We need a self-driving robot that collects manure in dairy barns with solid floors, carries it to a pit and drops it there. The customer is a dairy cooperative that buys for its member farms on one framework contract, about 150 machines a year. Its own fitters will look after them, so it has to come apart with ordinary tools and use catalogue spares. It's a mid-priced machine: it must pay for itself, but one that rusts away in slurry and ammonia is no good to anyone. It gets hosed down, and they must be able to flush out the inside.

It should carry 400 kg of manure and water together: at least 300 litres of manure, and at least 40 litres of water to wet the floor ahead and behind, because a dry film gets slippery. Keep it under 550 mm high so it passes below the barriers, 1.9 m long, 1.55 m wide and 400 kg empty. It should clean a strip at least 1.2 m wide, right up to walls and kerbs, and turn round in a 2.4 m passage. Fully loaded it has to do 15 m/min on the level and climb 5 per cent. I want two hours' work from a charge. Stick to 24 V on board, as that's what the fitters are equipped for. It'll charge and take on water at a dock, which we'll build to suit your robot.

It works among cows and people. It must stop when it runs into something, have an emergency stop and a key that cuts the power, and let one person free it and push it away when it's dead. Covers need to lock. Somebody will put a boot on its nose sooner or later, so allow 1,000 N there.

---

**What the barn asks of it**

Empty I allow 356 kg, and the tanks hold 423, so a full robot weighs 779 kg, or 7.6 kN. A 5 per cent slope takes 380 N of that. I add 230 N for rolling (3 per cent) and allow 300 N for scraping: 910 N in all, or 91 N m at each of two 400 mm wheels. The other cases are a boot on the nose, and a stalled push against a post.

**Lifting slurry without a conveyor**

An auger or scraper chain would lift manure, but it puts bearings and a drive in the slurry, where straw wraps round them. I use a light vacuum instead. A funnel-shaped scraper leads the manure to a pocket under the tank, and it rises through a 140 mm hole. Lifting slurry to the 490 mm full mark takes 1,030 × 9.81 × 0.49 = 5.0 kPa. A relief valve holds the vacuum at 8 kPa, which leaves 3.0 kPa for flow and leaks.

A slide valve in the hole could hold the load, but a straw in its seat would make it leak. The hole therefore stays open. A rubber flap is meant to keep the pocket drowned, so that no air gets in and the load hangs in the closed tank until a vent valve opens over the pit.

**One tank, with the axle through it**

Wheels behind the tank would leave it unbroken. With the axle 90 mm behind the rear wall, however, about half of a brimful tank's 382 kg of manure would rest on the nose, 1.8 kN, and the castor is rated for 150 kg. I put the axle through the tank in a dry six-sided tunnel. The manure's centre then lies about 15 mm ahead of the axle, and filling hardly changes the castor's load. The tunnel also ties the side walls together.

The tank is 834 mm wide and 1,199 mm long. It holds 371 litres to the brim and 362 at the level probe. Vacuum presses on its top with 0.99 m² × 8 kPa = 7.9 kN, so two baffles prop the top and calm the load. A float valve on the air pipe's mouth backs up the probe. A 208 mm opening under a bolted lid is for flushing.

**Two driven wheels and a castor**

Steering by the wheels' difference turns the robot on the spot. The farthest points, the bumper's bow and the wings' tips, sweep a radius of 1.05 m. A steered axle would need room to shunt.

Each wheel has a 250 W, 24 V motor of 0.8 N m and a 216:1 planetary gearbox. At about 70 per cent efficiency that gives 0.8 × 216 × 0.7 = 121 N m against the 91 needed. The speed is 3,000 / 216 × π × 0.4 = 17 m/min. A 2 N m spring brake on the motor holds the slope: it gives 2 × 216 = 432 N m at each wheel, which needs 38 N m.

The 35 mm stainless axle runs in two 6207 bearings. With half the full weight on one wheel, 3.8 kN acting 33.5 mm outside the outer bearing gives 128 N m and 30 MPa. The outer bearing carries 5.9 kN, well inside its static rating of 15.3 kN, and turns at only 14 rpm. The housings are sand-cast ductile iron. Each drive is built on the bench and slides into the tunnel as a cartridge.

**Scraping to the wall, and giving way**

Rigid arms reaching past the bumper would take the full stalling push at the first post. Each end of the scraper is therefore a sprung wing, with a 10 mm rubber blade on a post that stands ahead of the tip. A knock pushes it back and inward, from 690 mm off the centreline to about 613, inside the bumper's corner block at 666. The spring holds it out with about 10 N m: 44 mm of stretch × 5.4 N/mm × 41.5 mm of lever. A pin in a slot in the deck ends the travel both ways.

The funnel's rubber lips trail on the floor, so they follow hollows and the tyres' sink. The pocket's lip flares outward like a suction cup, and the vacuum presses it down.

**Steel, plastic and rubber at 150 a year**

The tank and the scraper's steelwork are 304 stainless; the lips and blades are rubber. At this volume I choose laser-cut and bent sheet, sawn or bent tube and turned bar, which need no dedicated tools. Flat rubber is die-cut; the flared pocket lip and the funnel's lips, which lean back a little even when free, need moulds. The two water tanks are rotationally moulded HDPE, shaped to the room left in the nose. The hood is 3.5 mm ASA, vacuum-formed in two pieces, with drafted walls so that it leaves the tool.

**A front that takes a boot**

The hood's skin is bonded to a stainless frame of two rails and six ribs. With only three, in the middle of the slope, the skin alone would carry a boot above or below them. A 1,000 N boot square to the middle of one rib gives 1,000 × 294 / 4 = 74 N m, or 118 MPa in its 28 × 4.76 mm section. The rails then land on the tank and on a band on the deck. Two gas springs nearly balance the hood when shut, with 165 N m against its 188, and hold it up when open, with 127 against 101. Two key locks hook it to the deck.

**Power, leads and stopping**

At work the robot draws about 34 A: two motors at 13, the vacuum pump at 5, and the water pump and brakes. Two 12 V, 100 Ah batteries in series last 100 / 34 = 2.9 hours. I choose lithium iron phosphate. Lead would weigh about 34 kg more, 542 mm behind the axle: 181 N m toward tipping on the tail.

No cable lies in the slurry. Those from the drives, the rear and the charging contacts pass through welded conduits to a sealed box on the front wall. Water for the rear nozzle and from the dock's filler crosses the tank in steel pipes. A two-pole key isolator cuts both batteries and dock. The stop button, hood switch and brake release each open the contactor. The robot senses an obstacle by motor current. It keeps its route by motor encoders, a gyroscope and two ultrasonic sensors that look sideways at walls.

**Building and servicing it**

The tank's shell is welded first, with its top last. The scraper's lips follow, then the drives, and then the nose as one bolted unit. The batteries slide in through two rear hatches, and the hood goes on last. Pumps, valves and box are reached by opening the hood. The pocket's lip and the wings' blades are set down in their slots as they wear; the funnel's lips are replaced.

**Check against the brief**

The model below lacks the changes named here, and all of them hold up its release.

- Payload 400 kg: met. At the level probe 362 litres weigh 373 kg, and the water about 50: 423 in all, and still 413 with only 40 litres of water. A tank 30 mm lower would hold 30 kg less, and miss by about 7.
- Manure: met, 362 litres. Water: about 50 litres estimated, to be checked by filling and pumping out, as the last 17 mm lie below the suction port. With both nozzles open at 4 l/min it lasts some 12 minutes, so the robot refills often.
- Height 530 mm: met. Length 1,725, width 1,387 over the blades: met if the contact strips named below are at most 80 mm thick.
- Strip: met, 1.38 m. Up to walls and kerbs: the wings' tips reach 24 mm past the corner blocks; what they leave there, and whether a wall sets off the corners' strips, is to be tested. Turning circle: met, 2.1 m, or 2.3 with 80 mm strips.
- Empty mass: 356 kg estimated before these changes, to be weighed. With the ballast named below it comes to about 410: missed until steel is saved. At the 400 kg allowed and 423 of load, each wheel needs 95 N m, still within its 121.
- Speed: met, 17 m/min. Slope: drive force is met if scraping stays within its 300 N allowance, to be tested. The tail is 60 mm high, 640 mm behind the axle. If full tyres sink 9 mm it drops about 16 mm, which still clears a 6.9 per cent ramp.
- Two hours: met, 2.9 by calculation. 24 V: met.
- Boot: to be tested on the frame, as the slope also pushes a rib sideways with 1,000 × sin 28.5° = 477 N, which the bonded skin must take. Alone, the rib would see 332 MPa from it, past yield, so the skin's share has to be worked out first. Missed on the shoulders, where only the skin carries it. There the frame needs arms, with sections to be worked out. The water tanks stop 36 mm below the outside of the hood's slope to leave them room; if they need more, it costs water, of which 40 litres must stay. On the lowest rib, about 990 mm ahead of the axle, the boot also adds 1,220 N to the castor, and full water tanks 460 N. With the robot's own share that exceeds the castor's 150 kg rolling rating, so this standing load must be tested. As 1,220 + 460 already passes 1,470 N, it needs a castor rated for the whole load, ballast included.
- Stopping on contact: to be tested, and the weakest point. There is no contact strip, and the current limit still allows 250 N m per wheel, a 2.5 kN push. At the centre the bumper leads the hood by only 3 mm. Stalled in a turn against a wall, 1,250 N m / 0.638 m puts 2 kN on a corner block, 168 mm beyond the bumper's lug: 183 MPa, just below yield. Pressure-sensitive strips along bumper and rear bar, and behind the corner blocks, must open the contactor. Their thickness follows from the stopping distance, to be measured, and adds to length and width: the blocks can't move in, as the deck is 3 mm away, so the wings must reach out by as much. The rear nozzle must move below the rear bar, which its jet clears by only 15 mm.
- Emergency stop and power key: met, at the tail only. A second button is needed within reach of the nose. Its place and the way of its lead have to be worked out, as all 16 openings of the box's cable entry are taken. Locking covers: met on the hood, missed on the battery hatches, whose covers are only screwed on. Each needs a padlock outside its seal, as the hood's 25 mm lock would strike the battery 15 mm behind. Its place has to be worked out, as the controls stand between the covers.
- Freeing it by hand: one handle releases both brakes; the pushing force through the gearboxes is to be tested.
- Finding its way, docking, holding the load and dropping it: to be tested.
- Hosing down, flushing behind the baffles and corrosion: to be tested. Ammonia cracks brass under load, so the brass nuts on sonars, panel and locks must become stainless, and the charging contacts' brass posts and washers need another metal.
- Ordinary tools: met, with metric spanners up to 36 mm, hexagon keys, circlip pliers and a bearing puller. Catalogue spares: met for motors, gearboxes, bearings, pumps and valves; lips, blades and circuit boards are made to drawing. Cost: not costed; the price at 150 a year has to be worked out and set against what a farm saves.

One danger remains: about 500 N pressed down on the tail tips the empty robot back, by estimate. It then rests on the tank's steel rear edge. That can crush a foot, so ballast must hold the nose down under a grown person's 1,000 N on the rear bar. The 500 N too many take 500 × 0.67 m / (0.8 m × 9.81) = 43 kg, placed 0.8 m ahead of the axle, where room has still to be found between castor, wings and pumps. An open hood takes 188 − 101 = 87 N m off the nose, which needs 11 kg more. Those 54 kg pass the 44 left for all changes by 10, so steel has to be saved elsewhere, and weighing must show how much.

design.py (build123d, millimetres) builds the pieces and their assembly, and ends with product, the parts list, where each made piece names the folder of its shop programs. Its other words: bodies: what moves as one, the first standing still; joins: how the copies of a body hold; joints: a tree, each at 0 in the pose drawn; stops: copies that meet at the end of a range; loops: pins that close a linkage; couples: gears, screws, belts and cables; rolls: how it runs on the floor; springs: their two ends; cables: drawn only; order: each copy with the way it comes from, and how far; show: about six seconds of the product at work; along: threaded on before the wire is fixed; carries: the load of its use; yearly: how many are made in a year; spec: the ratings, loads, sizes and flows of such a product; drives: what moves each axis; tools: tool points with their payload. Part 1 of 5:

FILE: design.py
"""Barn manure collecting robot. The nose points to -y, and the robot's right side is at -x."""
import functools
import math

from build123d import *


SIDES = (-1, 1)  # right, left
THIN, SHEET, PLATE, PANEL_T, SLAB, DECK_T, THICK = 1.9, 3.04, 4.76, 6.35, 7.94, 9.53, 12.7  # stock thicknesses
UP, DOWN = (Align.CENTER, Align.CENTER, Align.MIN), (Align.CENTER, Align.CENTER, Align.MAX)
X, Y, Z = Vector(1, 0, 0), Vector(0, 1, 0), Vector(0, 0, 1)


def sin(a):
    return math.sin(math.radians(a))


def cos(a):
    return math.cos(math.radians(a))


def tan(a):
    return math.tan(math.radians(a))


# Hood
HEIGHT, HOOD_HALF, HOOD_REAR, HOOD_FRONT, HOOD_WALL = 530, 428, 769, -925, 3.5
HOOD_DRAFT = 1.5  # upright walls lean so that they leave the tool
NOSE_R, SKIRT_Z, RIM_Z = 765, 163, 492
SEAM_Y, SEAM_GAP = -375, 0.4  # back and nose are formed apart and bonded here, as the whole hood is longer than the router's table
CREST_Y, CREST_R, STRIP_HALF, SLOPE, SWEEP = -550, 120, 130, 28.5, 18
SHOULDER_Y, SHOULDER_Z, SHOULDER_SLOPE, SHOULDER_BACK = -447, 444, 19, 41
EDGE_R, COVE_R, SKIRT_R, HOOD_FOOT = 18, 12, 12, 120
HOOD_UNDER, BOND = HEIGHT - HOOD_WALL, 3  # the skin lies on a bed of elastic adhesive, which lets it grow with heat
FRAME_TOP = HOOD_UNDER - BOND
RAIL_X, RAIL_LOW, RAIL_DEEP, RAIL_CREST_R, RAIL_FRONT, LEG_W, LEG_GAP = 147, 504, 28, 125, -888, 20, 1  # rails, hinges and gas springs
RIB_PLACES, RIB_H = (-38, 40, 130, 220, 310, 375), 28  # down the slope from the crest; the first stands behind the crest, under the flat top
# The hinge lies 92 below the gas springs, so they carry most of the hood when shut, 165 N m against its 188, and hold it up when open, 127 against 101
HINGE_Y, HINGE_Z, EYE_R, HOOD_OPEN, PIVOT_D, PIVOT_M = 757, 422, 11, 55, 10, 8
CRANK_W, CRANK_R, CRANK_COVE, HINGE_LUG_ZS, HINGE_LUG_TOE, STRUT_LUG_R = 17.5, 13, 3, (352, 497), 10, 9.5
RAIL_OUT, HINGE_WASHER, STRUT_SPACER = RAIL_X + THICK, 2, 8
STRUT_X, STRUT_LUG_X, STRUT_FOOT_Y, STRUT_HEAD_Y, STRUT_Z, STRUT_L, STRUT_STROKE, STRUT_GUIDE = 173, 180, 521, 711, 514, 285, 100, 136
SEAM_W, SEAM_HALF, BUFFER_X, BUFFER_D, SWITCH_X, SWITCH_H = 60, 406, 300, 25, -110, 16.5
LOCK_HOLE, LOCK_FLATS, LOCK_ALONG, LOCK_Z, LOCK_L, LOCK_PLATE = 19.5, 16, 165, 205, 25, (70, 50)
CAM_T, CAM_W, CAM_THROAT, CAM_REACH, CAM_GAP, PRONG_TIP, PRONG_ROOT, PRONG_H = 3, 11, 11, 33, 3, 20.5, 36, 12

# Tank: 371 litres to the brim, and 362 when the level probe stops the pump
TANK_HALF, TANK_REAR, TANK_TOP = 417, 744, 502
TANK_FRONT, TANK_LOW = -455, 60
INNER, FLOOR_Z, CEILING_Z = TANK_HALF - SHEET, TANK_LOW + SHEET, TANK_TOP - SHEET
AXLE_Y, AXLE_Z = 110, 200
BAY_Y, BAY_TOP = 566, 320  # battery bay
BAFFLE_YS = (-170, 340)
TUNNEL_AF, DRIVE_HOLE, DRAIN_R, DRAIN_D, DRAIN_M, DRAIN_ROOM = 146, 134, 81, 5, 8, 14  # the tunnel drains at the bottom of either end
CONDUIT_D, CONDUIT_WALL, PIPE_OUT, PIPE_PLAY = 48.3, 2, 12, 0.2
PLUG_L, PLUG_RIM, PLUG_GRIP = 25, 4, 1.7  # split plugs seal the conduits' outer ends round the cables
LANES = {"plus": (8, 60, 14.5), "minus": (8, 120, 14.5), "stop": (5, 90, 17), "dock": (4, 0, 3.5), "charge": (4, 180, 3.5), "right low": (5, 235, 14.5), "left low": (5, 305, 14.5),
         "right motor": (9, 180, 15.5), "left motor": (9, 0, 15.5)}  # the cables in the conduits: diameter, angle and radius
CONDUIT_FRONT_L = AXLE_Y - TUNNEL_AF / 2 - TANK_FRONT + PIPE_OUT
CONDUIT_REAR_L = BAY_Y + PIPE_OUT - AXLE_Y - TUNNEL_AF / 2
AIR_D, AIR_WALL, AIR_X, AIR_Z, AIR_OUT, AIR_MOUTH_Z, PIPE_R = 21.3, 2, 136, 360, 35, 503, 45
FLOAT_OFF, FLOAT_D, FLOAT_H, FLOAT_LIFT, FLOAT_SEAT, GUARD_W, GUARD_ZS, FLOAT_SOCKET = 60, 56, 9, 10, 18, 68, (-27, 6), 48  # from the air pipe's mouth
COLLAR_EAR, COLLAR_SCREW = 14, (-18.5, 6 - FLOAT_SOCKET)  # the float valve's collar: width, and the screw's y and z
CHARGE_D, CHARGE_WALL, CHARGE_X, CHARGE_Z, LINER_RIM = 17.2, 1.6, -142, 421.5, 1.5
WATER_PIPE_D, WATER_PIPE_WALL, WATER_PIPE_R, WATER_PIPE_X, WATER_PIPE_ZS, WATER_PIPE_RISE_Y, WATER_PIPE_OUT, WATER_THREAD = 10, 1.5, 30, 45, (160, 412), -400, 25, 12
FILLER_FLANGE, FILLER_T, FILLER_SCREWS, FILLER_L, TONGUE, TONGUE_HOLE = (62, 44), 5, (48, 30), 41, (80, 30), 22
INLET_Y, INLET_D = -40, 140
PROBE_X, PROBE_Y, PROBE_Z, PROBE_M, PROBE_SEAL, PROBE_HEAD = 200, AXLE_Y + FLOAT_OFF, 490, 18, 1.5, 14  # abreast of the float, so that a slope lifts the level at both alike
BOSS_D, BOSS_L, BOSS_UP, PROBE_CLIP_YS, PROBE_CLIP_AXIS = 28, 10, 6, (60, -190, -425), 4
PROBE_SEAT = TANK_TOP + BOSS_UP + PROBE_SEAL
LID_D, LID_OPEN, LID_PCD, LID_SCREWS, LID_RING_T, GASKET_T, GASKET_SET = 280, 220, 250, 8, THICK, 3, 2.5  # the ring forms a dome for the float valve
REAR_BAR_HALF, REAR_BAR_Y, REAR_BAR_Z, REAR_LUG_TOP, EYE_D, REAR_EYE = 390, 778, 368, 440, 25, (769, 412)

# Drive, along the axle from the tank's outer face
RING_D, RING_PCD, RING_SCREWS, SPIGOT_D = 208, 164, 6, 130
HOUSING_IN, FLANGE_D, FLANGE_OUT, BARREL_D, HOUSING_OUT = -32, 190, 27, 94, 62
BEARING_BORE, BEARING_D, BEARING_W, BEARING_IN, BEARING_OUT = 35, 72, 17, -22, 41  # 6207
ORING_BORE, ORING_CORD, ORING_SET = 138, 3, 2.3
GROOVE_IN, GROOVE_OUT = ORING_BORE / 2, ORING_BORE / 2 + 4
COVER_OUT, COVER_PCD, COVER_CORD, COVER_CHAMFER, SEAL_D, SEAL_W, SLEEVE_D = 72, 83, 1.5, 2.1, 68, 8, 50
HUB_IN, HUB_FLANGE, HUB_FACE, HUB_OUT, HUB_D, PILOT_D, WHEEL_PCD = BEARING_OUT + BEARING_W, 84, 100, 110, 130, 60, 100
AXLE_IN, AXLE_END, STUB_D, COLLAR_D, AXLE_M, HUB_WASHER = -80, 146, 30, 44, 24, 4
KEYS = {"stub": (8, 7, 40, 4, -53, STUB_D), "hub": (10, 8, 45, 5, 84, BEARING_BORE)}  # DIN 6885: width, height, length, depth, place, shaft
GEARBOX_D, GEARBOX_L, GEARBOX_PCD, GEARBOX_PILOT, RATIO, SCREW_SEAL = 126, 150, 112, 80, 216, 1
MOTOR_D, MOTOR_L, MOTOR_FLANGE, MOTOR_SHAFT = 98, 140, 10, 14
BRAKE_D, BRAKE_L, BRAKE_PCD, READER_X, READER_PITCH = 76, 37, 66, 27.7, 28
YOKE_Z, YOKE_R, YOKE_ARM, RELEASE_PULL = 24, 40, 55, 8  # the brake's hand release
MOTOR_AT = HOUSING_IN - GEARBOX_L
BRAKE_AT = MOTOR_AT - MOTOR_L
ENCODER_AT = BRAKE_AT - BRAKE_L - SHEET
TYRE_AT, TYRE_W, RIM_D, RIM_W, DISC_T, TREAD_BLOCKS = 83, 125, 203, 78, 4, 48

# Nose
DECK_LOW = 128
DECK_TOP = DECK_LOW + DECK_T
BUMPER_D, BUMPER_WALL, BUMPER_Y, BUMPER_Z, BUMPER_X, BUMPER_END = 33.7, 2.6, -911, 122, 627, -530
BUMPER_FLAT, BUMPER_R, BUMPER_TURN, CORNER_R, DECK_GAP = 115, 600, 40, 51, 3.65
BUMPER_SLANT = (BUMPER_X - BUMPER_FLAT - BUMPER_R * sin(BUMPER_TURN) - CORNER_R * (1 - sin(BUMPER_TURN))) / cos(BUMPER_TURN)
BUMPER_LEG = BUMPER_END - BUMPER_Y - BUMPER_R * (1 - cos(BUMPER_TURN)) - BUMPER_SLANT * sin(BUMPER_TURN) - CORNER_R * cos(BUMPER_TURN)
BLOCK_Y, BLOCK_D, BLOCK_LOW, BLOCK_H, BLOCK_EDGE, BLOCK_SLOT, BLOCK_STUD, BLOCK_SINK, BLOCK_BORE = -528, 78, 84, 52, 1.5, 34.2, 20, 12, 22
BLOCK_FLOOR = BUMPER_Z - BUMPER_D / 2 - BLOCK_LOW
LUG_W, LUG_L, LUG_HOLE_Y, LUG_PITCH = 90, 48, 30, 50
BAND_Y, BAND_FLAT, BAND_R, BAND_TURN, BAND_H = -888, 80, 580, 55, 38
APRON_HALF, APRON_H, APRON_Z, APRON_XS = 400, 55, 96, (-350, -210, -70, 70, 210, 350)
CHEEK_X, CHEEK_H, CHEEK_END, CHEEK_STUD_X, CHEEK_STUD_ZS = 162, 124, -760, 132, (165, 240)
STUD_HOLE = {4: 6, 8: 10}  # these clear a weld stud's flange
WIDE_HOLE, WIDE_WASHER = 13, (8.4, 24, 2)  # 2.5 of play all round an M8 stud, where one weldment is bolted to another
EAR_EYE = (545, -455)  # for slings
CASTOR_Y, CASTOR_TRAIL, CASTOR_D, CASTOR_HOLES = -740, 38, 100, (80, 60)
SONAR_X, SONAR_Y, SONAR_Z, SONAR_M = 520, -415, 160, 18
P_CLIP_X, P_CLIP_Y, P_CLIP_AXIS, P_CLIP_SCREW, P_CLIP_FOOT = 431, -440, 4.8, 11.5, 1.8

# Scraper: places are given along the blade from the wing's root, and ahead of the blade's middle
TIP_X, TIP_Y, WING_ANGLE, WING_L, TIP_H, BLADE_H, BLADE_TAPER, RUBBER = 690, -683, 41, 250, 30, 78, 95, 10
BLADE_IN, LEAF_IN, LEAF_OUT, LEAF_LOW, LEAF_TIP, LEAF_KNEE, LEAF_NECK, CLAMP_OUT = -45, 5, 200, 28, 48, 140, (15, 125), 102
SQUEEZE, SLEEVE_M6, SLEEVE_M8, SLEEVE_PLAY, WEAR = 1, 10, 12, 0.5, 12  # sleeves limit how far the rubber is clamped, and slots let a worn blade down
WING_SCREWS = [(28 + 30 * k, 49) for k in range(3)]
POST_ALONG, POST_AHEAD, WING_FOLD = 75, 188, 40
POST_D, WING_HUB_D, BUSH_D, BUSH_L, BUSH_FLANGE, BUSH_RIM, WING_HUB_LOW, WING_HUB_L = 25, 40, 28, 21, 1.5, 35, 72, 53.7
POST_LOW, POST_WASHER, CLIP_T, CLIP_GROOVE = 63, 2, 1.2, 23.9
POST_PLAY = 0.2  # the press takes 0.06 of it from the acetal bushes' bores, and water 0.02
LEVER_Z, LEVER_EYE_R, TAIL_R, STOP_R, STOP_D, PIN_PLAY, PIN_GAP = 109, 29, 55, 110, 16, 1, 2
PIN_D, PIN_L, PIN_NECK, PIN_GROOVE, NECK_Z, ANCHOR_IN = 12, 42, 8, 4.65, 7.5, 4
SPRING_D, SPRING_WIRE, SPRING_L, SPRING_FREE, SPRING_COILS = 30, 4.5, 264, 220, 40
ARM_AHEAD, ARM_OUT, ARM_HIGH, STEEL_LOW, CLAMP_H, LIP_SCREW_Z, ARM_SCREWS, ARM_PITCH = -6, -20, 100, 38, 19, 49, 5, 100
LIP_IN, LIP_T, LIP_H, LIP_LEAN, LIP_SET, KNEE_Z, KNEE_R = -480, 6, 59, 40, 10, 32, 10  # the lips trail, and follow the floor and the tyres' sink by bending
POCKET_R, POCKET_SCREW_YS, POCKET_REACH, POCKET_WEAR = 85, (-115, -65), 0.4, 7
GATE_Y, GATE_T, GATE_GRIP, GATE_PLAY, GATE_WIPE, GATE_XS = -130, 4, 3.2, 0.5, 2, (-55, 0, 55)

# Charging shoe
SHOE_Y, SHOE_L, SHOE_OUT, SHOE_LOW, SHOE_T, SHOE_RAMP, SHOE_RAMP_L = 145, 330, 92, 414, 16, 25, 75
FIELD_HALF, GROOVE_Y, GROOVE_W, GROOVE_DEEP = 68, 54, 3.2, 1.5
SHOE_SCREW_X, SHOE_SCREW_Y, CONTACT_SCREW_Y, SINK_M5, SUNK = 50, 26, 138, 12.6, 0.7
CONTACT_IN, GUTTER_X = 30, 9  # the contacts keep their distance from the steel wall, and a gutter breaks the wet film between
CHANNEL_X, CHANNEL_Y, CHANNEL_W, CHANNEL_DEEP, NUT_POCKET_D, LEAD_Z = 22, 60, 13, 8, 24, 4.5
DOWEL_AT, DOWEL_D, DOWEL_L, DOWEL_PLAY, DOWEL_SPIGOT, DOWEL_SINK, DOWEL_M, DOWEL_THREAD = (58, 95), 12, 3.5, 0.2, 6, 2, 6, 11  # the contacts' posts
DOWEL_WASHER, RING_T, RING_REACH, CONE_WASHER, HOLD_WASHER, CAP_OUT = (6.4, 18, 1.6), 1.2, 22, (6.4, 14, 1.5), (5.3, 15, 1.2), 6.5
DOWEL_LEVEL = SHOE_T - PLATE - DOWEL_L
LUG_LEVEL = DOWEL_LEVEL - DOWEL_WASHER[2] - RING_T
BRACKET_H, BRACKET_LEG = 48, 34

# What the covers hide
WATER_IN, WATER_OUT, WATER_REAR, WATER_TOP, WATER_WALL, WATER_R, WATER_ROOF = 164, 486, -468, 488, 3.5, 14, 45
BALANCE_PORT, SUCTION_PORT, FILL_PORT, OVERFLOW_PORT, BREATHER_PORT = (-849, DECK_TOP + 25), (-800, DECK_TOP + 24), (-572, 300), (-545, 436), (-495, 462)  # y, z
AIR_BORE, OVERFLOW_BORE, BALANCE_BORE, WATER_BORE, SPRAY_BORE, OVERFLOW_X, WATER_PLAY = 20, 16, 13, 10, 6, -146, 2
WATER_PORTS = {-1: {BALANCE_PORT: BALANCE_BORE, SUCTION_PORT: WATER_BORE, FILL_PORT: WATER_BORE, OVERFLOW_PORT: OVERFLOW_BORE, BREATHER_PORT: WATER_BORE},
               1: {BALANCE_PORT: BALANCE_BORE, BREATHER_PORT: WATER_BORE}}
HOSE_D = {AIR_BORE: 26, OVERFLOW_BORE: 22, BALANCE_BORE: 19, WATER_BORE: 15, SPRAY_BORE: 10}
STOP_X, PORT_WALL, STRAP_X, STRAP_W, STRAP_T, STRAP_SLOT_YS = 225, 1, 300, 25, 1.5, (-468, -838)
BOX_W, BOX_H, BOX_D, BOX_LID, BOX_WALL, BOX_Z, BOX_STUDS, BOX_SEAL_HOLE = 240, 200, 85, 15, 3, 375, (214, 100), 14.6
ENTRY, ENTRY_T, ENTRY_CUT, ENTRY_SCREWS, ENTRY_PITCH, ENTRY_Z, GROMMETS = (208, 58), 17, (174, 42), (192, 36), 22, 54, ((5, 5, 5, 5, 5, 5, 5, 8.6), (8.6, 9, 6, 8, 8, 5, 9, 5))
STANDOFF_H, BOARD_T, BOARD_INSET = 10, 1.6, 4.5
CONTROLLER_SIZE, CONTROLLER_AT, DRIVER_SIZE, DRIVER_AT, CONTACTOR_AT = (196, 84), (0, 40), (70, 72), (63, -45), (0, -30)
CONTACTOR_H, CONTACTOR_FOOT, CONTACTOR_FEET, CONTACTOR_POSTS, STUD_H, MINUS_AT, MINUS_H, PLUG_H = 30, 3.8, 19, 24, 14, (0, -72), 25, 12
CONTROLLER_PLUGS = {"charge": (-76, -33), "supply": (-54, -33), "vacuum": (-32, -33), "contactor": (-13, -33), "sprays": (15, -33), "water": (35, -33), "vent": (53, -33), "probe": (80, -33),
                    "hood": (-82, 35), "right sonar": (-68, 35), "right driver": (-49, 35), "right encoder": (-28, 35), "stop": (-13, 35), "left encoder": (38, 35), "left driver": (59, 35), "left sonar": (79, 35)}
DRIVER_PLUGS = {"supply": (0, 17), "motor": (0, -13), "brake": (19, -28), "signal": (0, 30)}
PUMP_AT, PUMP_FEET, MOUNT_H, EXHAUST_X, EXHAUST_D, HEAD_X, HEAD_TOP, RELIEF_Y = (-45, -640), (184, 90), 20, 125, 22, 35, 99, -22
TRAP_Y, TRAP_D, TRAP_SCREW_PITCH, TRAP_TAPPED, TRAP_FOOT, TRAP_FOOT_HOLE, VENT_OFF, TRAP_DEEP, TRAP_SWITCH = -610, 52, 24, 15, 38, 27, -8, 118, (34, -60)
WATER_PUMP_AT, WATER_PUMP_FEET, VALVES_AT, VALVES_FEET, SPRAY_X = (-85, -755), (64, 50), (89, -812), 60, 106
NOZZLE_AT, BULKHEAD_M, BULKHEAD_L, TAIL_L, TAIL_RIM = (0, -824), 16, 20, 18, 3
BATTERY, POST_X, POST_Y, POST_H, BOOT_D, BOOT_H, BOOT_L, FUSE_L, LUG_Z = (330, 172, 208), 135, 55, 12, 26, 17, 24, 52, 9.2
BATTERY_X, BATTERY_Y, BATTERY_Z, BATTERY_PLAY, PAD = 225, BAY_Y + BATTERY[1] / 2, 80, 3, (280, 40, 20)
CRADLE_YS, CRADLE_W, CRADLE_HOOK, POST_BASE, BOOT_GRIP = (596, 728), 13, 14, 20, 0.97
HATCH, HATCH_RIM, FOAM_T, FOAM_SET = (338, BAY_TOP - BATTERY_Z), 20, 4, 3
PANEL_Y, PANEL_TOP, STOP_Z, ISOLATOR_Z, STOP_TRAVEL = TANK_REAR + PANEL_T, 345, 290, 222, 4
ISOLATOR_STUD, RELEASE_Z, RELEASE_L, RELEASE_CABLE, BAY_DRAIN_Z = 13, 160, 58, 6, 69


# ---------------------------------------------------------------- shared forms
def folded(middle, t, radius=None):
    """The section of a sheet that is bent along its middle line; the inside radius is its thickness unless given."""
    with BuildLine() as path:
        FilletPolyline(*middle, radius=(radius or t) + t / 2)
    return strip(path.line, t)


def strip(line, t):
    left, right = (Wire(line.edges()).offset_2d(t / 2, side=side, closed=False) for side in (Side.LEFT, Side.RIGHT))
    ends = [Edge.make_line(left @ k, min(right @ 0, right @ 1, key=lambda p: (p - left @ k).length)) for k in (0, 1)]
    face = Face(Wire([*left.edges(), *right.edges(), *ends]))
    return face if face.normal_at().Z > 0 else -face


def turned(profile):
    """A solid about Z from its half section, as (radius, z)."""
    with BuildPart() as body:
        with BuildSketch(Plane.XZ):
            with BuildLine():
                Polyline(*profile, close=True)
            make_face()
        revolve(axis=Axis.Z)
    return body.part


def hexagon(across, z0, z1):
    """A hexagon with its corners turned off at both ends."""
    corner, edge = across / 2 / cos(30) + 0.01, min(0.06 * across, 0.15 * (z1 - z0))
    with BuildPart() as body:
        with BuildSketch(Plane.XY.offset(z0)):
            RegularPolygon(across / 2, 6, major_radius=False)
        extrude(amount=z1 - z0)
        add(turned([(0, z0), (0.49 * across, z0), (corner, z0 + edge), (corner, z1 - edge), (0.49 * across, z1), (0, z1)]), mode=Mode.INTERSECT)
    return body.part


def rod(d, start, way, length):
    return Solid.make_cylinder(d / 2, length, Plane(start, z_dir=way))


def barb(d, start, way, length=25):
    """A hose tail with two ridges and its bore."""
    r, step = d / 2, length / 4
    return Plane(start, z_dir=way) * turned([(r - 1.5, 0), (r, 0), (r, 2 * step), (r + 0.7, 2 * step), (r, 3 * step), (r + 0.7, 3 * step), (r - 0.5, length), (r - 1.5, length)])


def tube(path, d, wall):
    with BuildPart() as bent:
        with BuildSketch(Plane(path @ 0, z_dir=path % 0)):
            Circle(d / 2)
            Circle(d / 2 - wall, mode=Mode.SUBTRACT)
        sweep(path=path)
    return bent.part


def on_circle(pcd, count, start=0):
    return [(pcd / 2 * cos(start + 360 * k / count), pcd / 2 * sin(start + 360 * k / count)) for k in range(count)]


def corners(size, at=(0, 0)):
    return [(at[0] + i * size[0] / 2, at[1] + j * size[1] / 2) for i in SIDES for j in SIDES]


def facing(point, way):
    return Plane(point, z_dir=way).location


def inside_of(point, normal, inset):
    """The plane that lies inset behind a face."""
    normal = Vector(normal).normalized()
    return Plane(Vector(point) - normal * inset, z_dir=normal)


# ---------------------------------------------------------------- hood
def facet(side, inset):
    return inside_of((side * STRIP_HALF, CREST_Y, HEIGHT), (side * tan(SWEEP) * tan(SLOPE), -tan(SLOPE), 1), inset)


def shoulder_back(side, inset):
    return inside_of((side * HOOD_HALF, SHOULDER_Y, SHOULDER_Z), (side * sin(SHOULDER_BACK), cos(SHOULDER_BACK), tan(HOOD_DRAFT)), inset)


def ahead_of_skirt(inset):
    low, high, r = HOOD_FOOT - 50, HEIGHT + 20, NOSE_R - inset
    with BuildPart() as room:
        with Locations((0, 2 * HOOD_FRONT + NOSE_R, low + 10)):
            Box(4 * NOSE_R, 1400, high - low - 20, align=UP)
        with Locations(Location((0, HOOD_FRONT + NOSE_R, low), (0, 0, 90))):
            Cone(r + (SKIRT_Z - low) * tan(HOOD_DRAFT), r - (high - SKIRT_Z) * tan(HOOD_DRAFT), high - low, align=UP, mode=Mode.SUBTRACT)
    return room.part


@functools.cache
def hood_form(inset):
    """The hood as a solid, inset from its outer skin."""
    with BuildPart() as middle:
        with Locations((0, 0, HEIGHT - CREST_R)):
            Box(1000, 2200, 600, align=DOWN)
        for side in (-1, 0, 1):
            split(bisect_by=facet(side, CREST_R), keep=Keep.BOTTOM)
        offset(amount=CREST_R - inset, kind=Kind.ARC)
        split(bisect_by=Plane.XY.offset(HOOD_FOOT))
        split(bisect_by=Plane.XZ.offset(25 - HOOD_FRONT), keep=Keep.BOTTOM)
        split(bisect_by=inside_of((0, HOOD_REAR, RIM_Z), (0, 1, tan(HOOD_DRAFT)), inset), keep=Keep.BOTTOM)
        for side in SIDES:
            split(bisect_by=inside_of((side * HOOD_HALF, 0, RIM_Z), (side, 0, tan(HOOD_DRAFT)), inset), keep=Keep.BOTTOM)
        raised = [e for e in middle.edges() if e.center().Z > HOOD_FOOT + 1 and e.center().Y > HOOD_FRONT]
        fillet([e for e in raised if abs(e.center().X) > HOOD_HALF - 10 or e.center().Y > HOOD_REAR - 10], EDGE_R - inset)
    with BuildPart() as shoulders:
        with Locations((0, -700, HOOD_FOOT)):
            Box(1400, 540, 400, align=UP)
        split(bisect_by=inside_of((0, SHOULDER_Y, SHOULDER_Z), (0, -tan(SHOULDER_SLOPE), 1), inset), keep=Keep.BOTTOM)
        for side in SIDES:
            split(bisect_by=shoulder_back(side, inset), keep=Keep.BOTTOM)
        fillet([e for e in shoulders.faces().sort_by(Axis.Z)[-1].edges() if HOOD_HALF < abs(e.center().X) < 690], EDGE_R - inset)
    with BuildPart() as hood:
        add([middle.part, shoulders.part])
        add(ahead_of_skirt(-20), mode=Mode.SUBTRACT)
        outer = [e for e in hood.edges() if abs((e @ 0.5).X) > 400 and (e @ 0.5).Z > HOOD_FOOT + 1]
        fillet([e for e in outer if all(b.part.shell().distance_to(e @ 0.5) < 0.01 for b in (middle, shoulders))], COVE_R + inset)
        add(ahead_of_skirt(inset), mode=Mode.SUBTRACT)
        fillet([e for e in hood.faces().filter_by(GeomType.CONE)[0].edges() if e.center().Z > HOOD_FOOT + 1], SKIRT_R - inset)
    return hood.part


def lock_plane(side):
    """On the shoulder's back: z points out of the hood, and y up."""
    wall, along = shoulder_back(side, 0), Vector(side * cos(SHOULDER_BACK), -sin(SHOULDER_BACK), 0)
    down = wall.z_dir.cross(along) * -side
    return Plane(wall.origin + along * LOCK_ALONG + down * ((LOCK_Z - SHOULDER_Z) / down.Z), x_dir=along * -side, z_dir=wall.z_dir)


def make_hood_nose():
    with BuildPart() as nose:
        add(hood_form(0))
        split(bisect_by=Plane.XY.offset(SKIRT_Z))
        add(hood_form(HOOD_WALL), mode=Mode.SUBTRACT)
        split(bisect_by=Plane.XZ.offset(-SEAM_Y))
        with Locations(*[lock_plane(side) for side in SIDES]):
            Cylinder(LOCK_HOLE / 2, 4 * HOOD_WALL, mode=Mode.SUBTRACT)  # for a 19 cam lock
    return nose.part


def make_hood_back():
    with BuildPart() as back:
        add(hood_form(0))
        split(bisect_by=Plane.XY.offset(RIM_Z))
        add(hood_form(HOOD_WALL), mode=Mode.SUBTRACT)
        split(bisect_by=Plane.XZ.offset(-SEAM_Y - SEAM_GAP), keep=Keep.BOTTOM)
    return back.part


def eye_lug(outline, pivot):
    """Cut from plate and tapped for a shoulder screw; x runs rearward, y up."""
    with BuildPart() as lug:
        with BuildSketch():
            make_face(outline)
            with Locations(pivot):
                Circle(PIVOT_M / 2, mode=Mode.SUBTRACT)
        extrude(amount=THICK / 2, both=True)
    return lug.part


def rail_slope(y):
    """The height of a rail's back under the nose's facet."""
    bed = facet(1, HOOD_WALL + BOND)
    return bed.origin.Z - bed.z_dir.dot(Vector(RAIL_OUT, y, bed.origin.Z) - bed.origin) / bed.z_dir.Z


RAIL_KNEE = RAIL_FRONT + (FRAME_TOP - rail_slope(RAIL_FRONT)) / tan(SLOPE)
RAIL_SHOULDER = TANK_REAR + 4


def rail_back():
    with BuildLine() as back:
        FilletPolyline((SEAM_Y - SEAM_W, FRAME_TOP), (RAIL_KNEE, FRAME_TOP), (RAIL_FRONT, rail_slope(RAIL_FRONT)), radius=RAIL_CREST_R)
    return back.edges()


def make_hood_rail():
    """Stands on edge under the hood: a crank rises from the hinge behind the tank, and the rail runs from there down the nose.
    Under a hoof it lands on the tank's top, and its leg on the splash band. The seam strap lies in its notch."""
    notch, foot, heel, drop = SEAM_W / 2 + 0.3, DECK_TOP + BAND_H + LEG_GAP, RAIL_FRONT + LEG_W, RAIL_DEEP / cos(SLOPE)
    belly, crank = RAIL_KNEE - (FRAME_TOP - drop - RAIL_LOW) / tan(SLOPE), HINGE_Y - EYE_R
    with BuildLine() as outline:
        FilletPolyline((HINGE_Y + EYE_R, HINGE_Z), (crank + CRANK_W, RIM_Z - 10), (crank + CRANK_W, FRAME_TOP), (RAIL_SHOULDER, FRAME_TOP), radius=CRANK_R)
        Polyline((RAIL_SHOULDER, FRAME_TOP), (SEAM_Y + notch, FRAME_TOP), (SEAM_Y + notch, FRAME_TOP - THIN), (SEAM_Y - notch, FRAME_TOP - THIN), (SEAM_Y - notch, FRAME_TOP), (SEAM_Y - SEAM_W, FRAME_TOP))
        add(rail_back())
        Polyline((RAIL_FRONT, rail_slope(RAIL_FRONT)), (RAIL_FRONT, foot), (heel, foot))
        FilletPolyline((heel, foot), (heel, rail_slope(heel) - drop), (belly, RAIL_LOW), (0, RAIL_LOW), radius=30)
        FilletPolyline((0, RAIL_LOW), (crank, RAIL_LOW), (crank, HINGE_Z), radius=CRANK_COVE)
        ThreePointArc((crank, HINGE_Z), (HINGE_Y, HINGE_Z - EYE_R), (HINGE_Y + EYE_R, HINGE_Z))
    with BuildPart() as rail:
        add(eye_lug(outline.edges(), (STRUT_HEAD_Y, STRUT_Z)))
        with Locations((HINGE_Y, HINGE_Z)):
            Hole(PIVOT_D / 2 + 0.1)
    return rail.part


def rib_plane(down):
    """Square to the nose's slope, or to the flat top behind the crest; y points at the skin, from the top of the rib."""
    if down < 0:
        return Plane((0, CREST_Y - down, FRAME_TOP), x_dir=X, z_dir=-Y)
    bed = facet(0, HOOD_WALL + BOND)
    fall = Vector(0, -cos(SLOPE), -sin(SLOPE))
    return Plane(bed.origin + fall * down, x_dir=X, z_dir=fall)


def rib_outline():
    with BuildSketch() as outline:
        with BuildLine():
            ends = -(RAIL_X - STRIP_HALF) * tan(SWEEP) * sin(SLOPE)
            Polyline((-RAIL_X, -RIB_H), (RAIL_X, -RIB_H), (RAIL_X, ends), (STRIP_HALF, 0), (-STRIP_HALF, 0), (-RAIL_X, ends), close=True)
        make_face()
    return outline.sketch


def make_hood_rib():
    with BuildPart() as rib:
        extrude(rib_outline(), amount=PLATE / 2, both=True)
    return rib.part


def make_hood_adhesive():
    """The bed between the skin and the rails, ribs and strap."""
    with BuildPart() as bed:
        for side in SIDES:
            with BuildSketch(Plane.YZ.offset(side * (RAIL_X + THICK / 2))):
                with BuildLine():
                    add(rail_back())
                    Polyline((SEAM_Y - SEAM_W, FRAME_TOP), (RAIL_SHOULDER, FRAME_TOP), (RAIL_SHOULDER, HEIGHT), (RAIL_FRONT, HEIGHT), (RAIL_FRONT, rail_slope(RAIL_FRONT)))
                make_face()
            extrude(amount=THICK / 2, both=True)
        for down in RIB_PLACES:
            with BuildSketch(rib_plane(down)):
                with Locations((0, BOND)):
                    Rectangle(2 * RAIL_X, 4 * BOND)
                add(rib_outline(), mode=Mode.SUBTRACT)
            extrude(amount=PLATE / 2, both=True)
        with Locations((0, SEAM_Y, FRAME_TOP)):
            Box(2 * SEAM_HALF, SEAM_W, 2 * BOND, align=UP)
        add(hood_form(HOOD_WALL), mode=Mode.INTERSECT)
    return bed.part


def make_seam_strap():
    with BuildPart() as strap:
        with BuildSketch():
            RectangleRounded(2 * SEAM_HALF, SEAM_W, 5)
        extrude(amount=-THIN)
    return strap.part


def make_hinge_lug():
    """Stands on the rear wall from the control panel to the tank's top, which both stiffen it there."""
    (low, high), toe = HINGE_LUG_ZS, TANK_REAR + HINGE_LUG_TOE
    with BuildLine() as outline:
        Polyline((HINGE_Y + EYE_R, HINGE_Z), (toe, high), (TANK_REAR, high), (TANK_REAR, low), (toe, low), (HINGE_Y, HINGE_Z - EYE_R))
        RadiusArc((HINGE_Y, HINGE_Z - EYE_R), (HINGE_Y + EYE_R, HINGE_Z), -EYE_R)
    return eye_lug(outline.edges(), (HINGE_Y, HINGE_Z))


def make_strut_lug():
    with BuildLine() as outline:
        Polyline(*[(STRUT_FOOT_Y + y, z) for y, z in ((-70, TANK_TOP), (20, TANK_TOP), (9, STRUT_Z + STRUT_LUG_R), (-9, STRUT_Z + STRUT_LUG_R))], close=True)
    return eye_lug(outline.edges(), (STRUT_FOOT_Y, STRUT_Z))


def make_keeper():
    """The lock's hook swings under its prong, straight below the lock's axis, so a pull on the hood doesn't turn the lock; x runs into the nose from the hood's skin, y up from the deck."""
    prong = LOCK_Z - CAM_REACH + CAM_GAP - DECK_TOP
    with BuildPart() as keeper:
        with BuildSketch():
            with BuildLine():
                Polyline((PRONG_ROOT, 0), (PRONG_ROOT + 28, 0), (PRONG_ROOT + 16, prong + PRONG_H), (PRONG_TIP, prong + PRONG_H), (PRONG_TIP, prong), (PRONG_ROOT, prong), close=True)
            make_face()
        extrude(amount=PLATE / 2, both=True)
    return keeper.part


def double_d(play):
    """The section of a 19 cam lock's barrel."""
    with BuildSketch() as section:
        Circle(9.5 + play)
        Rectangle(LOCK_FLATS + 2 * play, 2 * LOCK_HOLE, mode=Mode.INTERSECT)
    return section.sketch


def make_lock_plate():
    """Bonded inside the skin; it keeps the barrel from turning and spreads its pull."""
    with BuildPart() as plate:
        with BuildSketch():
            RectangleRounded(*LOCK_PLATE, 8)
            add(double_d(0.15), mode=Mode.SUBTRACT)
        extrude(amount=THIN)
    return plate.part


# ---------------------------------------------------------------- tank
FRONT_WATER_HOLES, REAR_WATER_HOLES = ([(side * WATER_PIPE_X, z, WATER_PIPE_D) for side in SIDES] for z in WATER_PIPE_ZS)


def make_tank_tub():
    wall, floor = TANK_HALF - SHEET / 2, TANK_LOW + SHEET / 2
    with BuildPart() as tub:
        with BuildSketch(Plane.XZ.offset(-TANK_REAR)):
            add(folded([(-wall, TANK_TOP), (-wall, floor), (wall, floor), (wall, TANK_TOP)], SHEET))
        extrude(amount=TANK_REAR - TANK_FRONT)
        with BuildSketch(Plane.YZ):
            with Locations((AXLE_Y, AXLE_Z)):
                Circle(DRIVE_HOLE / 2)
            with Locations((AXLE_Y, AXLE_Z - DRAIN_R)):
                Circle(DRAIN_D / 2)
        extrude(amount=TANK_HALF, both=True, mode=Mode.SUBTRACT)
        with BuildSketch(Plane.YZ):
            with Locations((SHOE_Y, CHARGE_Z)):
                Circle((CHARGE_D + PIPE_PLAY) / 2)
        extrude(amount=-TANK_HALF, mode=Mode.SUBTRACT)
        with BuildSketch(Plane.XY.offset(TANK_LOW)):
            with Locations((0, INLET_Y)):
                Circle(INLET_D / 2)
        extrude(amount=SHEET, mode=Mode.SUBTRACT)
    return tub.part


def tub_inside():
    with BuildSketch() as inside:
        with Locations((0, (FLOOR_Z + CEILING_Z) / 2)):
            Rectangle(2 * INNER, CEILING_Z - FLOOR_Z)
        chamfer(inside.vertices().group_by(Axis.Y)[0], 2.2)
    return inside.sketch


def make_front_wall():
    with BuildPart() as wall:
        with BuildSketch(Plane.XZ):
            add(tub_inside())
            for x, z, d in ((0, AXLE_Z, CONDUIT_D), (AIR_X, AIR_Z, AIR_D), (CHARGE_X, CHARGE_Z, CHARGE_D), *FRONT_WATER_HOLES):
                with Locations((x, z)):
                    Circle((d + PIPE_PLAY) / 2, mode=Mode.SUBTRACT)
        extrude(amount=-PLATE)
    return wall.part


def make_rear_wall():
    """Steps back over the batteries."""
    low, shelf, high = BAY_Y - SHEET / 2, BAY_TOP + SHEET / 2, TANK_REAR - SHEET / 2
    with BuildPart() as wall:
        with BuildSketch(Plane.YZ):
            add(folded([(low, FLOOR_Z), (low, shelf), (high, shelf), (high, CEILING_Z)], SHEET))
        extrude(amount=INNER, both=True)
        chamfer(wall.edges().filter_by(Axis.Y).group_by(Axis.Z)[0], 2.2)
        add(rod(CONDUIT_D + PIPE_PLAY, (0, BAY_Y, AXLE_Z), -Y, SHEET), mode=Mode.SUBTRACT)
        add([rod(d + PIPE_PLAY, (x, TANK_REAR, z), -Y, SHEET) for x, z, d in REAR_WATER_HOLES], mode=Mode.SUBTRACT)
    return wall.part


def make_tank_top():
    with BuildPart() as top:
        with BuildSketch():
            with Locations((0, (TANK_FRONT + TANK_REAR) / 2)):
                Rectangle(2 * INNER, TANK_REAR - TANK_FRONT)
            with Locations((0, AXLE_Y)):
                Circle(LID_OPEN / 2 - 6, mode=Mode.SUBTRACT)
            with Locations((PROBE_X, PROBE_Y)):
                Circle((BOSS_D + PIPE_PLAY) / 2, mode=Mode.SUBTRACT)
        extrude(amount=-SHEET)
    return top.part


def make_baffle():
    with BuildPart() as baffle:
        with BuildSketch(Plane.XZ):
            add(tub_inside())
            for x, z, d in ((0, AXLE_Z, CONDUIT_D), (AIR_X, AIR_Z, AIR_D), *REAR_WATER_HOLES):
                with Locations((x, z)):
                    Circle((d + PIPE_PLAY) / 2, mode=Mode.SUBTRACT)
            for xs, z, w, h in (((-205, 205), FLOOR_Z, 290, 190), ((-220,), 335, 300, 210), ((270,), 335, 200, 210), ((-205, 205), CEILING_Z, 80, 24)):  # drain gaps, windows, air notches
                with Locations(*[(x, z) for x in xs]):
                    RectangleRounded(w, h, min(40, h / 2 - 2), mode=Mode.SUBTRACT)
        extrude(amount=SHEET / 2, both=True)
    return baffle.part


def make_tunnel_half():
    """Half of the six-sided dry tunnel that holds the drives."""
    flat = (TUNNEL_AF + SHEET) / 2
    apex, short = flat / cos(30), SHEET / 2 * tan(30) + 0.02
    with BuildPart() as half:
        with BuildSketch(Plane.YZ):
            add(folded([(short * cos(30), apex - short / 2), (flat, apex / 2), (flat, -apex / 2), (short * cos(30), short / 2 - apex)], SHEET))
        extrude(amount=INNER, both=True)
        add(rod(CONDUIT_D + PIPE_PLAY, (0, 0, 0), Y, TUNNEL_AF), mode=Mode.SUBTRACT)
    return half.part


def conduit(length):
    with BuildPart() as pipe:
        Cylinder(CONDUIT_D / 2, length, align=UP)
        Cylinder(CONDUIT_D / 2 - CONDUIT_WALL, length, align=UP, mode=Mode.SUBTRACT)
    return pipe.part


def make_front_conduit():
    return conduit(CONDUIT_FRONT_L)


def make_rear_conduit():
    return conduit(CONDUIT_REAR_L)


AIR_PATH = [(AIR_X, TANK_FRONT - AIR_OUT, AIR_Z), (AIR_X, AXLE_Y, AIR_Z), (0, AXLE_Y, AIR_Z), (0, AXLE_Y, AIR_MOUTH_Z)]
CHARGE_PATH = [(-TANK_HALF, SHOE_Y, CHARGE_Z), (CHARGE_X, SHOE_Y, CHARGE_Z), (CHARGE_X, TANK_FRONT - PIPE_OUT, CHARGE_Z)]
WATER_PATH = [(0, TANK_FRONT - WATER_PIPE_OUT, WATER_PIPE_ZS[0]), *[(0, WATER_PIPE_RISE_Y, z) for z in WATER_PIPE_ZS], (0, TANK_REAR + WATER_PIPE_OUT, WATER_PIPE_ZS[1])]


def rounded_path(points, radius):
    """Straights and bends through the corners: (start, middle, end) of each bend."""
    points, bends = [Vector(p) for p in points], []
    for a, b, c in zip(points, points[1:], points[2:]):
        into, out = (b - a).normalized(), (c - b).normalized()
        half = into.get_angle(out) / 2
        bends.append((b - into * radius * tan(half), b + (out - into).normalized() * radius * (1 / cos(half) - 1), b + out * radius * tan(half)))
    return bends


def pipe_along(points, d, wall, radius=PIPE_R):
    bends = rounded_path(points, radius)
    with BuildLine() as path:
        for a, b in zip([points[0], *(bend[2] for bend in bends)], [*(bend[0] for bend in bends), points[-1]]):
            Line(a, b)
        for bend in bends:
            ThreePointArc(*bend)
    return tube(path.wire(), d, wall)


def make_air_pipe():
    return pipe_along(AIR_PATH, AIR_D, AIR_WALL)


def make_charge_conduit():
    return pipe_along(CHARGE_PATH, CHARGE_D, CHARGE_WALL)


def make_water_pipe():
    """Takes water through the tank, clear of drives and batteries; its rear end is threaded M10x1."""
    return pipe_along(WATER_PATH, WATER_PIPE_D, WATER_PIPE_WALL, WATER_PIPE_R)


def make_filling_pipe():
    """The water pipe's twin, with a plain rear end for the filler's O-ring."""
    return make_water_pipe()


def lane(name, y):
    """A cable's place in the conduits."""
    _, angle, r = LANES[name]
    return r * cos(angle), y, AXLE_Z + r * sin(angle)


def conduit_plug(names):
    """Two rubber halves that close round the cables and are pushed into the conduit, toward -z; y points up. Three ribs fold over in the bore and press the halves together. They are drawn as one"""
    r = CONDUIT_D / 2 - CONDUIT_WALL
    ribs = [p for z in (-4, -11, -18) for p in ((r - 0.3, z + 1), (r + PLUG_GRIP, z), (r + PLUG_GRIP, z - 1), (r - 0.3, z - 4))]
    with BuildPart() as plug:
        add(turned([(0, PLUG_RIM), (CONDUIT_D / 2, PLUG_RIM), (CONDUIT_D / 2, 0), (r - 0.3, 0), *ribs, (r - 0.8, -PLUG_L), (0, -PLUG_L)]))
        for d, angle, radius in (LANES[name] for name in names):
            with PolarLocations(radius, 1, angle):
                Hole(d / 2)
    return plug.part


def make_front_plug():
    return conduit_plug(LANES)


def make_rear_plug():
    return conduit_plug([name for name in LANES if "motor" not in name])


def make_liner(d, wall):
    """A soft bush that keeps cables off a conduit's edge; its rim lies on z = 0."""
    r = d / 2 - wall
    return turned([(r - 1, -8), (r - 0.2, -8), (r + 0.2, -6), (r + 0.2, 0), (d / 2, 0), (d / 2, LINER_RIM), (r, LINER_RIM), (r - 1, LINER_RIM - 1)])


BOSS_PROFILE = [(PROBE_M / 2, 0), (BOSS_D / 2, 0), (BOSS_D / 2, BOSS_L - 1), (BOSS_D / 2 - 1, BOSS_L), (PROBE_M / 2, BOSS_L)]


def make_probe_boss():
    return turned(BOSS_PROFILE)


def flange_ring(outer, inner, t, holes, hole_d):
    with BuildPart() as ring:
        with BuildSketch():
            Circle(outer / 2)
            if inner:
                Circle(inner / 2, mode=Mode.SUBTRACT)
            with Locations(*holes):
                Circle(hole_d / 2, mode=Mode.SUBTRACT)
        extrude(amount=t)
    return ring.part


LID_HOLES, RING_HOLES, DRAIN_AT = on_circle(LID_PCD, LID_SCREWS), on_circle(RING_PCD, RING_SCREWS, 30), (-DRAIN_R, 0)


def make_lid_ring():
    return flange_ring(LID_D + 10, LID_OPEN, LID_RING_T, LID_HOLES, 6)


def make_lid_gasket():
    return flange_ring(LID_D, LID_OPEN, GASKET_T, LID_HOLES, SLEEVE_M6 + SLEEVE_PLAY)


def make_lid():
    return flange_ring(LID_D, 0, SHEET, LID_HOLES, 6.6)


def drive_ring_blank():
    with BuildPart() as ring:
        add(flange_ring(RING_D, SPIGOT_D + 0.5, THICK, RING_HOLES, 10))
        with Locations(DRAIN_AT):
            Hole(DRAIN_M / 2)
    return ring.part


def make_drive_ring():
    with BuildPart() as ring:
        add(drive_ring_blank())
        with BuildSketch(Plane.XY.offset(THICK)):
            Circle(GROOVE_OUT)
            Circle(GROOVE_IN, mode=Mode.SUBTRACT)
        extrude(amount=-ORING_SET, mode=Mode.SUBTRACT)
    return ring.part


HATCH_Z, COVER = BATTERY_Z + HATCH[1] / 2, (HATCH[0] + 2 * HATCH_RIM, HATCH[1] + 2 * HATCH_RIM)
HATCH_HOLES = [((HATCH[0] + HATCH_RIM) * (i / 3 - 0.5), (HATCH[1] + HATCH_RIM) * j / 2) for i in range(4) for j in (-1, 0, 1) if j or i in (0, 3)]

def make_control_panel():
    """Welded all round over the battery bay, with a hatch for each battery. Stop button, isolator and brake release stand between the hatches, so the covers come off without any lead on them.
    Its tongue is welded up the rear wall and carries the filler; the hole there clears the filling pipe's weld."""
    with BuildPart() as panel:
        with BuildSketch(Plane.XZ):
            with Locations((0, (TANK_LOW + PANEL_TOP) / 2)):
                RectangleRounded(2 * TANK_HALF, PANEL_TOP - TANK_LOW, 2 * SHEET)
            with Locations((-WATER_PIPE_X, WATER_PIPE_ZS[1] + TONGUE[1])):
                RectangleRounded(TONGUE[0], WATER_PIPE_ZS[1] + TONGUE[1] - BAY_TOP, 10, align=(Align.CENTER, Align.MAX))
            with Locations((-WATER_PIPE_X, WATER_PIPE_ZS[1])):
                Circle(TONGUE_HOLE / 2, mode=Mode.SUBTRACT)
                with Locations(*corners(FILLER_SCREWS)):
                    Circle(3, mode=Mode.SUBTRACT)
            with Locations((0, BAY_DRAIN_Z)):
                Circle(DRAIN_M / 2, mode=Mode.SUBTRACT)
            with Locations(*[(side * BATTERY_X, HATCH_Z) for side in SIDES]):
                RectangleRounded(*HATCH, 4, mode=Mode.SUBTRACT)
                with Locations(*HATCH_HOLES):
                    Circle(3, mode=Mode.SUBTRACT)
            with Locations((0, STOP_Z), (0, ISOLATOR_Z), (0, RELEASE_Z)):
                Circle(11.15, mode=Mode.SUBTRACT)  # 22 mm panel holes
        extrude(amount=PANEL_T)
    return panel.part


def make_rear_cover():
    with BuildPart() as cover:
        with BuildSketch():
            RectangleRounded(*COVER, 6)
            with Locations(*HATCH_HOLES):
                Circle(3.3, mode=Mode.SUBTRACT)
        extrude(amount=THIN)
    return cover.part


def make_cover_gasket():
    with BuildPart() as gasket:
        with BuildSketch():
            Rectangle(*COVER)
            Rectangle(*HATCH, mode=Mode.SUBTRACT)
            with Locations(*HATCH_HOLES):
                Circle((SLEEVE_M6 + SLEEVE_PLAY) / 2, mode=Mode.SUBTRACT)
        extrude(amount=FOAM_T)
    return gasket.part


def make_battery_cradle():
    """A battery slides into two of these, level with its hatch's sill and under their hooks; the pad on the cover holds it against the wall."""
    sill, width, height = BATTERY_Z - FLOOR_Z, BATTERY[0] + 2 * BATTERY_PLAY, BATTERY[2] + BATTERY_PLAY
    with BuildPart() as cradle:
        with BuildSketch(Plane.XZ):
            Rectangle(width + 2 * CRADLE_W, sill + height + CRADLE_W, align=(Align.CENTER, Align.MIN))
            fillet(vertices().group_by(Axis.Y)[-1], 8)
            with Locations((0, sill)):
                Rectangle(width, height, align=(Align.CENTER, Align.MIN), mode=Mode.SUBTRACT)
                Rectangle(width - 2 * CRADLE_HOOK, 2 * height, align=(Align.CENTER, Align.MIN), mode=Mode.SUBTRACT)
        extrude(amount=SHEET / 2, both=True)
    return cradle.part


def make_rear_bar():
    """Stands out behind hood, hinges, stop button, brake release, filler and nozzle."""
    with BuildPart() as bar:
        Cylinder(BUMPER_D / 2, 2 * REAR_BAR_HALF)
        Cylinder(BUMPER_D / 2 - BUMPER_WALL, 2 * REAR_BAR_HALF, mode=Mode.SUBTRACT)
    return bar.part


def make_rear_lug():
    """Closes one end of the rear bar, and has an eye for lifting and towing; x runs rearward, y up."""
    r = BUMPER_D / 2 + 2
    with BuildPart() as lug:
        with BuildSketch():
            with Locations((TANK_REAR, REAR_BAR_Z - r)):
                Rectangle(REAR_BAR_Y + r - TANK_REAR, REAR_LUG_TOP - REAR_BAR_Z + r, align=(Align.MIN, Align.MIN))
            fillet(vertices().group_by(Axis.X)[-1], r)
            with Locations(REAR_EYE):
                Circle(EYE_D / 2, mode=Mode.SUBTRACT)
        extrude(amount=DECK_T / 2, both=True)
    return lug.part


# ---------------------------------------------------------------- drive
GEARBOX_HOLES, COVER_HOLES, WHEEL_HOLES = on_circle(GEARBOX_PCD, 4, 45), on_circle(COVER_PCD, 4), on_circle(WHEEL_PCD, 4, 45)
BRAKE_HOLES, READER_HOLES = on_circle(BRAKE_PCD, 3, 60), [(READER_X, side * READER_PITCH / 2) for side in SIDES]
SEAT_D = BEARING_BORE + 0.012  # k6
HOUSING_OUTSIDE = [(SPIGOT_D / 2 - 1, HOUSING_IN), (SPIGOT_D / 2, HOUSING_IN + 1), (SPIGOT_D / 2, THICK),
                   (FLANGE_D / 2 - 1, THICK), (FLANGE_D / 2, THICK + 1), (FLANGE_D / 2, FLANGE_OUT - 1), (FLANGE_D / 2 - 1, FLANGE_OUT), (BARREL_D / 2, FLANGE_OUT), (BARREL_D / 2, HOUSING_OUT - 1), (BARREL_D / 2 - 1, HOUSING_OUT)]
HOUSING_BORE = [(BEARING_D / 2 + COVER_CHAMFER, HOUSING_OUT), (BEARING_D / 2, HOUSING_OUT - COVER_CHAMFER), (BEARING_D / 2, BEARING_IN), (32, BEARING_IN), (32, HOUSING_IN + 4), (GEARBOX_PILOT / 2, HOUSING_IN + 4),
                (GEARBOX_PILOT / 2, HOUSING_IN + 0.5), (GEARBOX_PILOT / 2 + 0.5, HOUSING_IN)]
AXLE_PROFILE = [(0, AXLE_IN), (STUB_D / 2 - 1, AXLE_IN), (STUB_D / 2 - 0.01, AXLE_IN + 1), (STUB_D / 2 - 0.01, BEARING_IN - 3), (SEAT_D / 2 - 1, BEARING_IN - 3), (SEAT_D / 2, BEARING_IN - 2), (SEAT_D / 2, BEARING_IN + BEARING_W),
                (COLLAR_D / 2, BEARING_IN + BEARING_W), (COLLAR_D / 2, BEARING_OUT), (SEAT_D / 2, BEARING_OUT), (SEAT_D / 2, HUB_IN), (BEARING_BORE / 2 - 0.01, HUB_IN + 1), (BEARING_BORE / 2 - 0.01, HUB_OUT - 3),
                (BEARING_BORE / 2 - 1, HUB_OUT - 2), (AXLE_M / 2, HUB_OUT - 2), (AXLE_M / 2, AXLE_END - 2), (AXLE_M / 2 - 2, AXLE_END), (0, AXLE_END)]
HUB_OUTSIDE = [(SLEEVE_D / 2 - 2, HUB_IN), (SLEEVE_D / 2, HUB_IN + 4), (SLEEVE_D / 2, HUB_FLANGE), (HUB_D / 2 - 1, HUB_FLANGE), (HUB_D / 2, HUB_FLANGE + 1), (HUB_D / 2, HUB_FACE - 1), (HUB_D / 2 - 1, HUB_FACE),
               (PILOT_D / 2 - 0.05, HUB_FACE), (PILOT_D / 2 - 0.05, HUB_OUT - 1), (PILOT_D / 2 - 1, HUB_OUT)]
HUB_BORE = [(BEARING_BORE / 2 + 0.5, HUB_OUT), (BEARING_BORE / 2, HUB_OUT - 0.5), (BEARING_BORE / 2, HUB_IN + 0.5), (BEARING_BORE / 2 + 0.5, HUB_IN)]
COVER_OUTSIDE = [(BEARING_D / 2 - 0.5, HUB_IN + 0.1), (BEARING_D / 2 - 0.03, HUB_IN + 0.6), (BEARING_D / 2 - 0.03, HOUSING_OUT), (BARREL_D / 2, HOUSING_OUT), (BARREL_D / 2, COVER_OUT - 0.5), (BARREL_D / 2 - 0.5, COVER_OUT)]
COVER_BORE = [(SEAL_D / 2 + 0.5, COVER_OUT), (SEAL_D / 2, COVER_OUT - 1), (SEAL_D / 2, COVER_OUT - SEAL_W - 0.5), (31.5, COVER_OUT - SEAL_W - 0.5), (31.5, HUB_IN + 0.1)]
KEYWAY_TO = BEARING_BORE / 2 + 3.3


def make_bearing_housing():
    with BuildPart() as housing:
        add(turned(HOUSING_OUTSIDE + HOUSING_BORE))
        with Locations(Plane.XY.offset(FLANGE_OUT)):
            with Locations(*RING_HOLES):
                Hole(5.5, FLANGE_OUT - THICK)
            with Locations(DRAIN_AT):
                Hole(DRAIN_ROOM / 2, FLANGE_OUT - THICK)
            with Locations(*GEARBOX_HOLES):
                Hole(4.5, FLANGE_OUT - HOUSING_IN)
        with Locations(Plane.XY.offset(HOUSING_OUT)), Locations(*COVER_HOLES):
            Cylinder(2.5, 14, align=DOWN, mode=Mode.SUBTRACT)
    return housing.part


def key_plane(key):
    """The floor of a keyway in the axle; x runs along the axle."""
    _, _, _, depth, place, shaft = KEYS[key]
    return Plane((shaft / 2 - depth, 0, place), x_dir=Z, z_dir=X)


def make_axle():
    with BuildPart() as axle:
        add(turned(AXLE_PROFILE))
        for key, (width, height, length, *_) in KEYS.items():
            with BuildSketch(key_plane(key)):
                SlotOverall(length, width)
            extrude(amount=height, mode=Mode.SUBTRACT)
    return axle.part


def make_hub():
    with BuildPart() as hub:
        add(turned(HUB_OUTSIDE + HUB_BORE))
        with Locations((0, 0, HUB_IN)):
            Box(KEYWAY_TO, KEYS["hub"][0], HUB_OUT - HUB_IN, align=(Align.MIN, Align.CENTER, Align.MIN), mode=Mode.SUBTRACT)
        with Locations(Plane.XY.offset(HUB_FACE)), Locations(*WHEEL_HOLES):
            Cylinder(6, HUB_FACE - HUB_FLANGE, align=DOWN, mode=Mode.SUBTRACT)  # wheel face: 4 x M12 on 100
    return hub.part


def make_seal_cover():
    with BuildPart() as cover:
        add(turned(COVER_OUTSIDE + COVER_BORE))
        with Locations(Plane.XY.offset(COVER_OUT)), Locations(*COVER_HOLES):
            Hole(2.75, COVER_OUT - HOUSING_OUT)
    return cover.part


def make_encoder_plate():
    with BuildPart() as plate:
        with BuildSketch():
            Circle(BRAKE_D / 2 + 3)
            SlotCenterPoint((-YOKE_ARM / 2, 0), (-YOKE_ARM, 0), 14)  # the release cable's casing bears on this tab
            Circle(12, mode=Mode.SUBTRACT)
            with Locations((-YOKE_ARM, 0)):
                Circle(1.75, mode=Mode.SUBTRACT)
            with Locations(*BRAKE_HOLES):
                Circle(2.25, mode=Mode.SUBTRACT)
            with Locations(*READER_HOLES):
                Circle(1.5, mode=Mode.SUBTRACT)
        extrude(amount=SHEET)
    return plate.part


def make_key(key):
    width, height, length, *_ = KEYS[key]
    with BuildPart() as bar:
        with BuildSketch():
            SlotOverall(length, width)
        extrude(amount=height)
    return bar.part


def make_inner_ring():
    """With the balls and their cage."""
    r, w = BEARING_BORE / 2, BEARING_W
    return turned([(r + 1, 0), (24.5, 0), (24.5, 3.5), (31, 3.5), (31, w - 3.5), (24.5, w - 3.5), (24.5, w), (r + 1, w), (r, w - 1), (r, 1)])


def make_outer_ring():
    """With its two seals."""
    r, w = BEARING_D / 2, BEARING_W
    half = [(31.02, 3.48), (24.55, 3.48), (24.55, 0.5), (30.5, 0.5), (30.5, 0), (r - 1, 0), (r, 1)]
    return turned(half + [(x, w - z) for x, z in half[::-1]])


def make_shaft_seal():
    r, o = SLEEVE_D / 2, SEAL_D / 2 + 0.125  # its rubber jacket is oversize
    return turned([(o - 0.6, 0), (o, 0.8), (o, SEAL_W), (o - 2.5, SEAL_W), (o - 2.5, 2.2), (r + 2.6, 2.2), (r + 2.6, 7.5), (r + 1.8, 7.5), (r, 5.8), (r + 1.6, 2.2), (r, 0.8), (r, 0.3), (r + 1.8, 0)])


def make_o_ring(bore, cord):
    with BuildPart() as ring:
        Torus((bore + cord) / 2, cord / 2)
    return ring.part
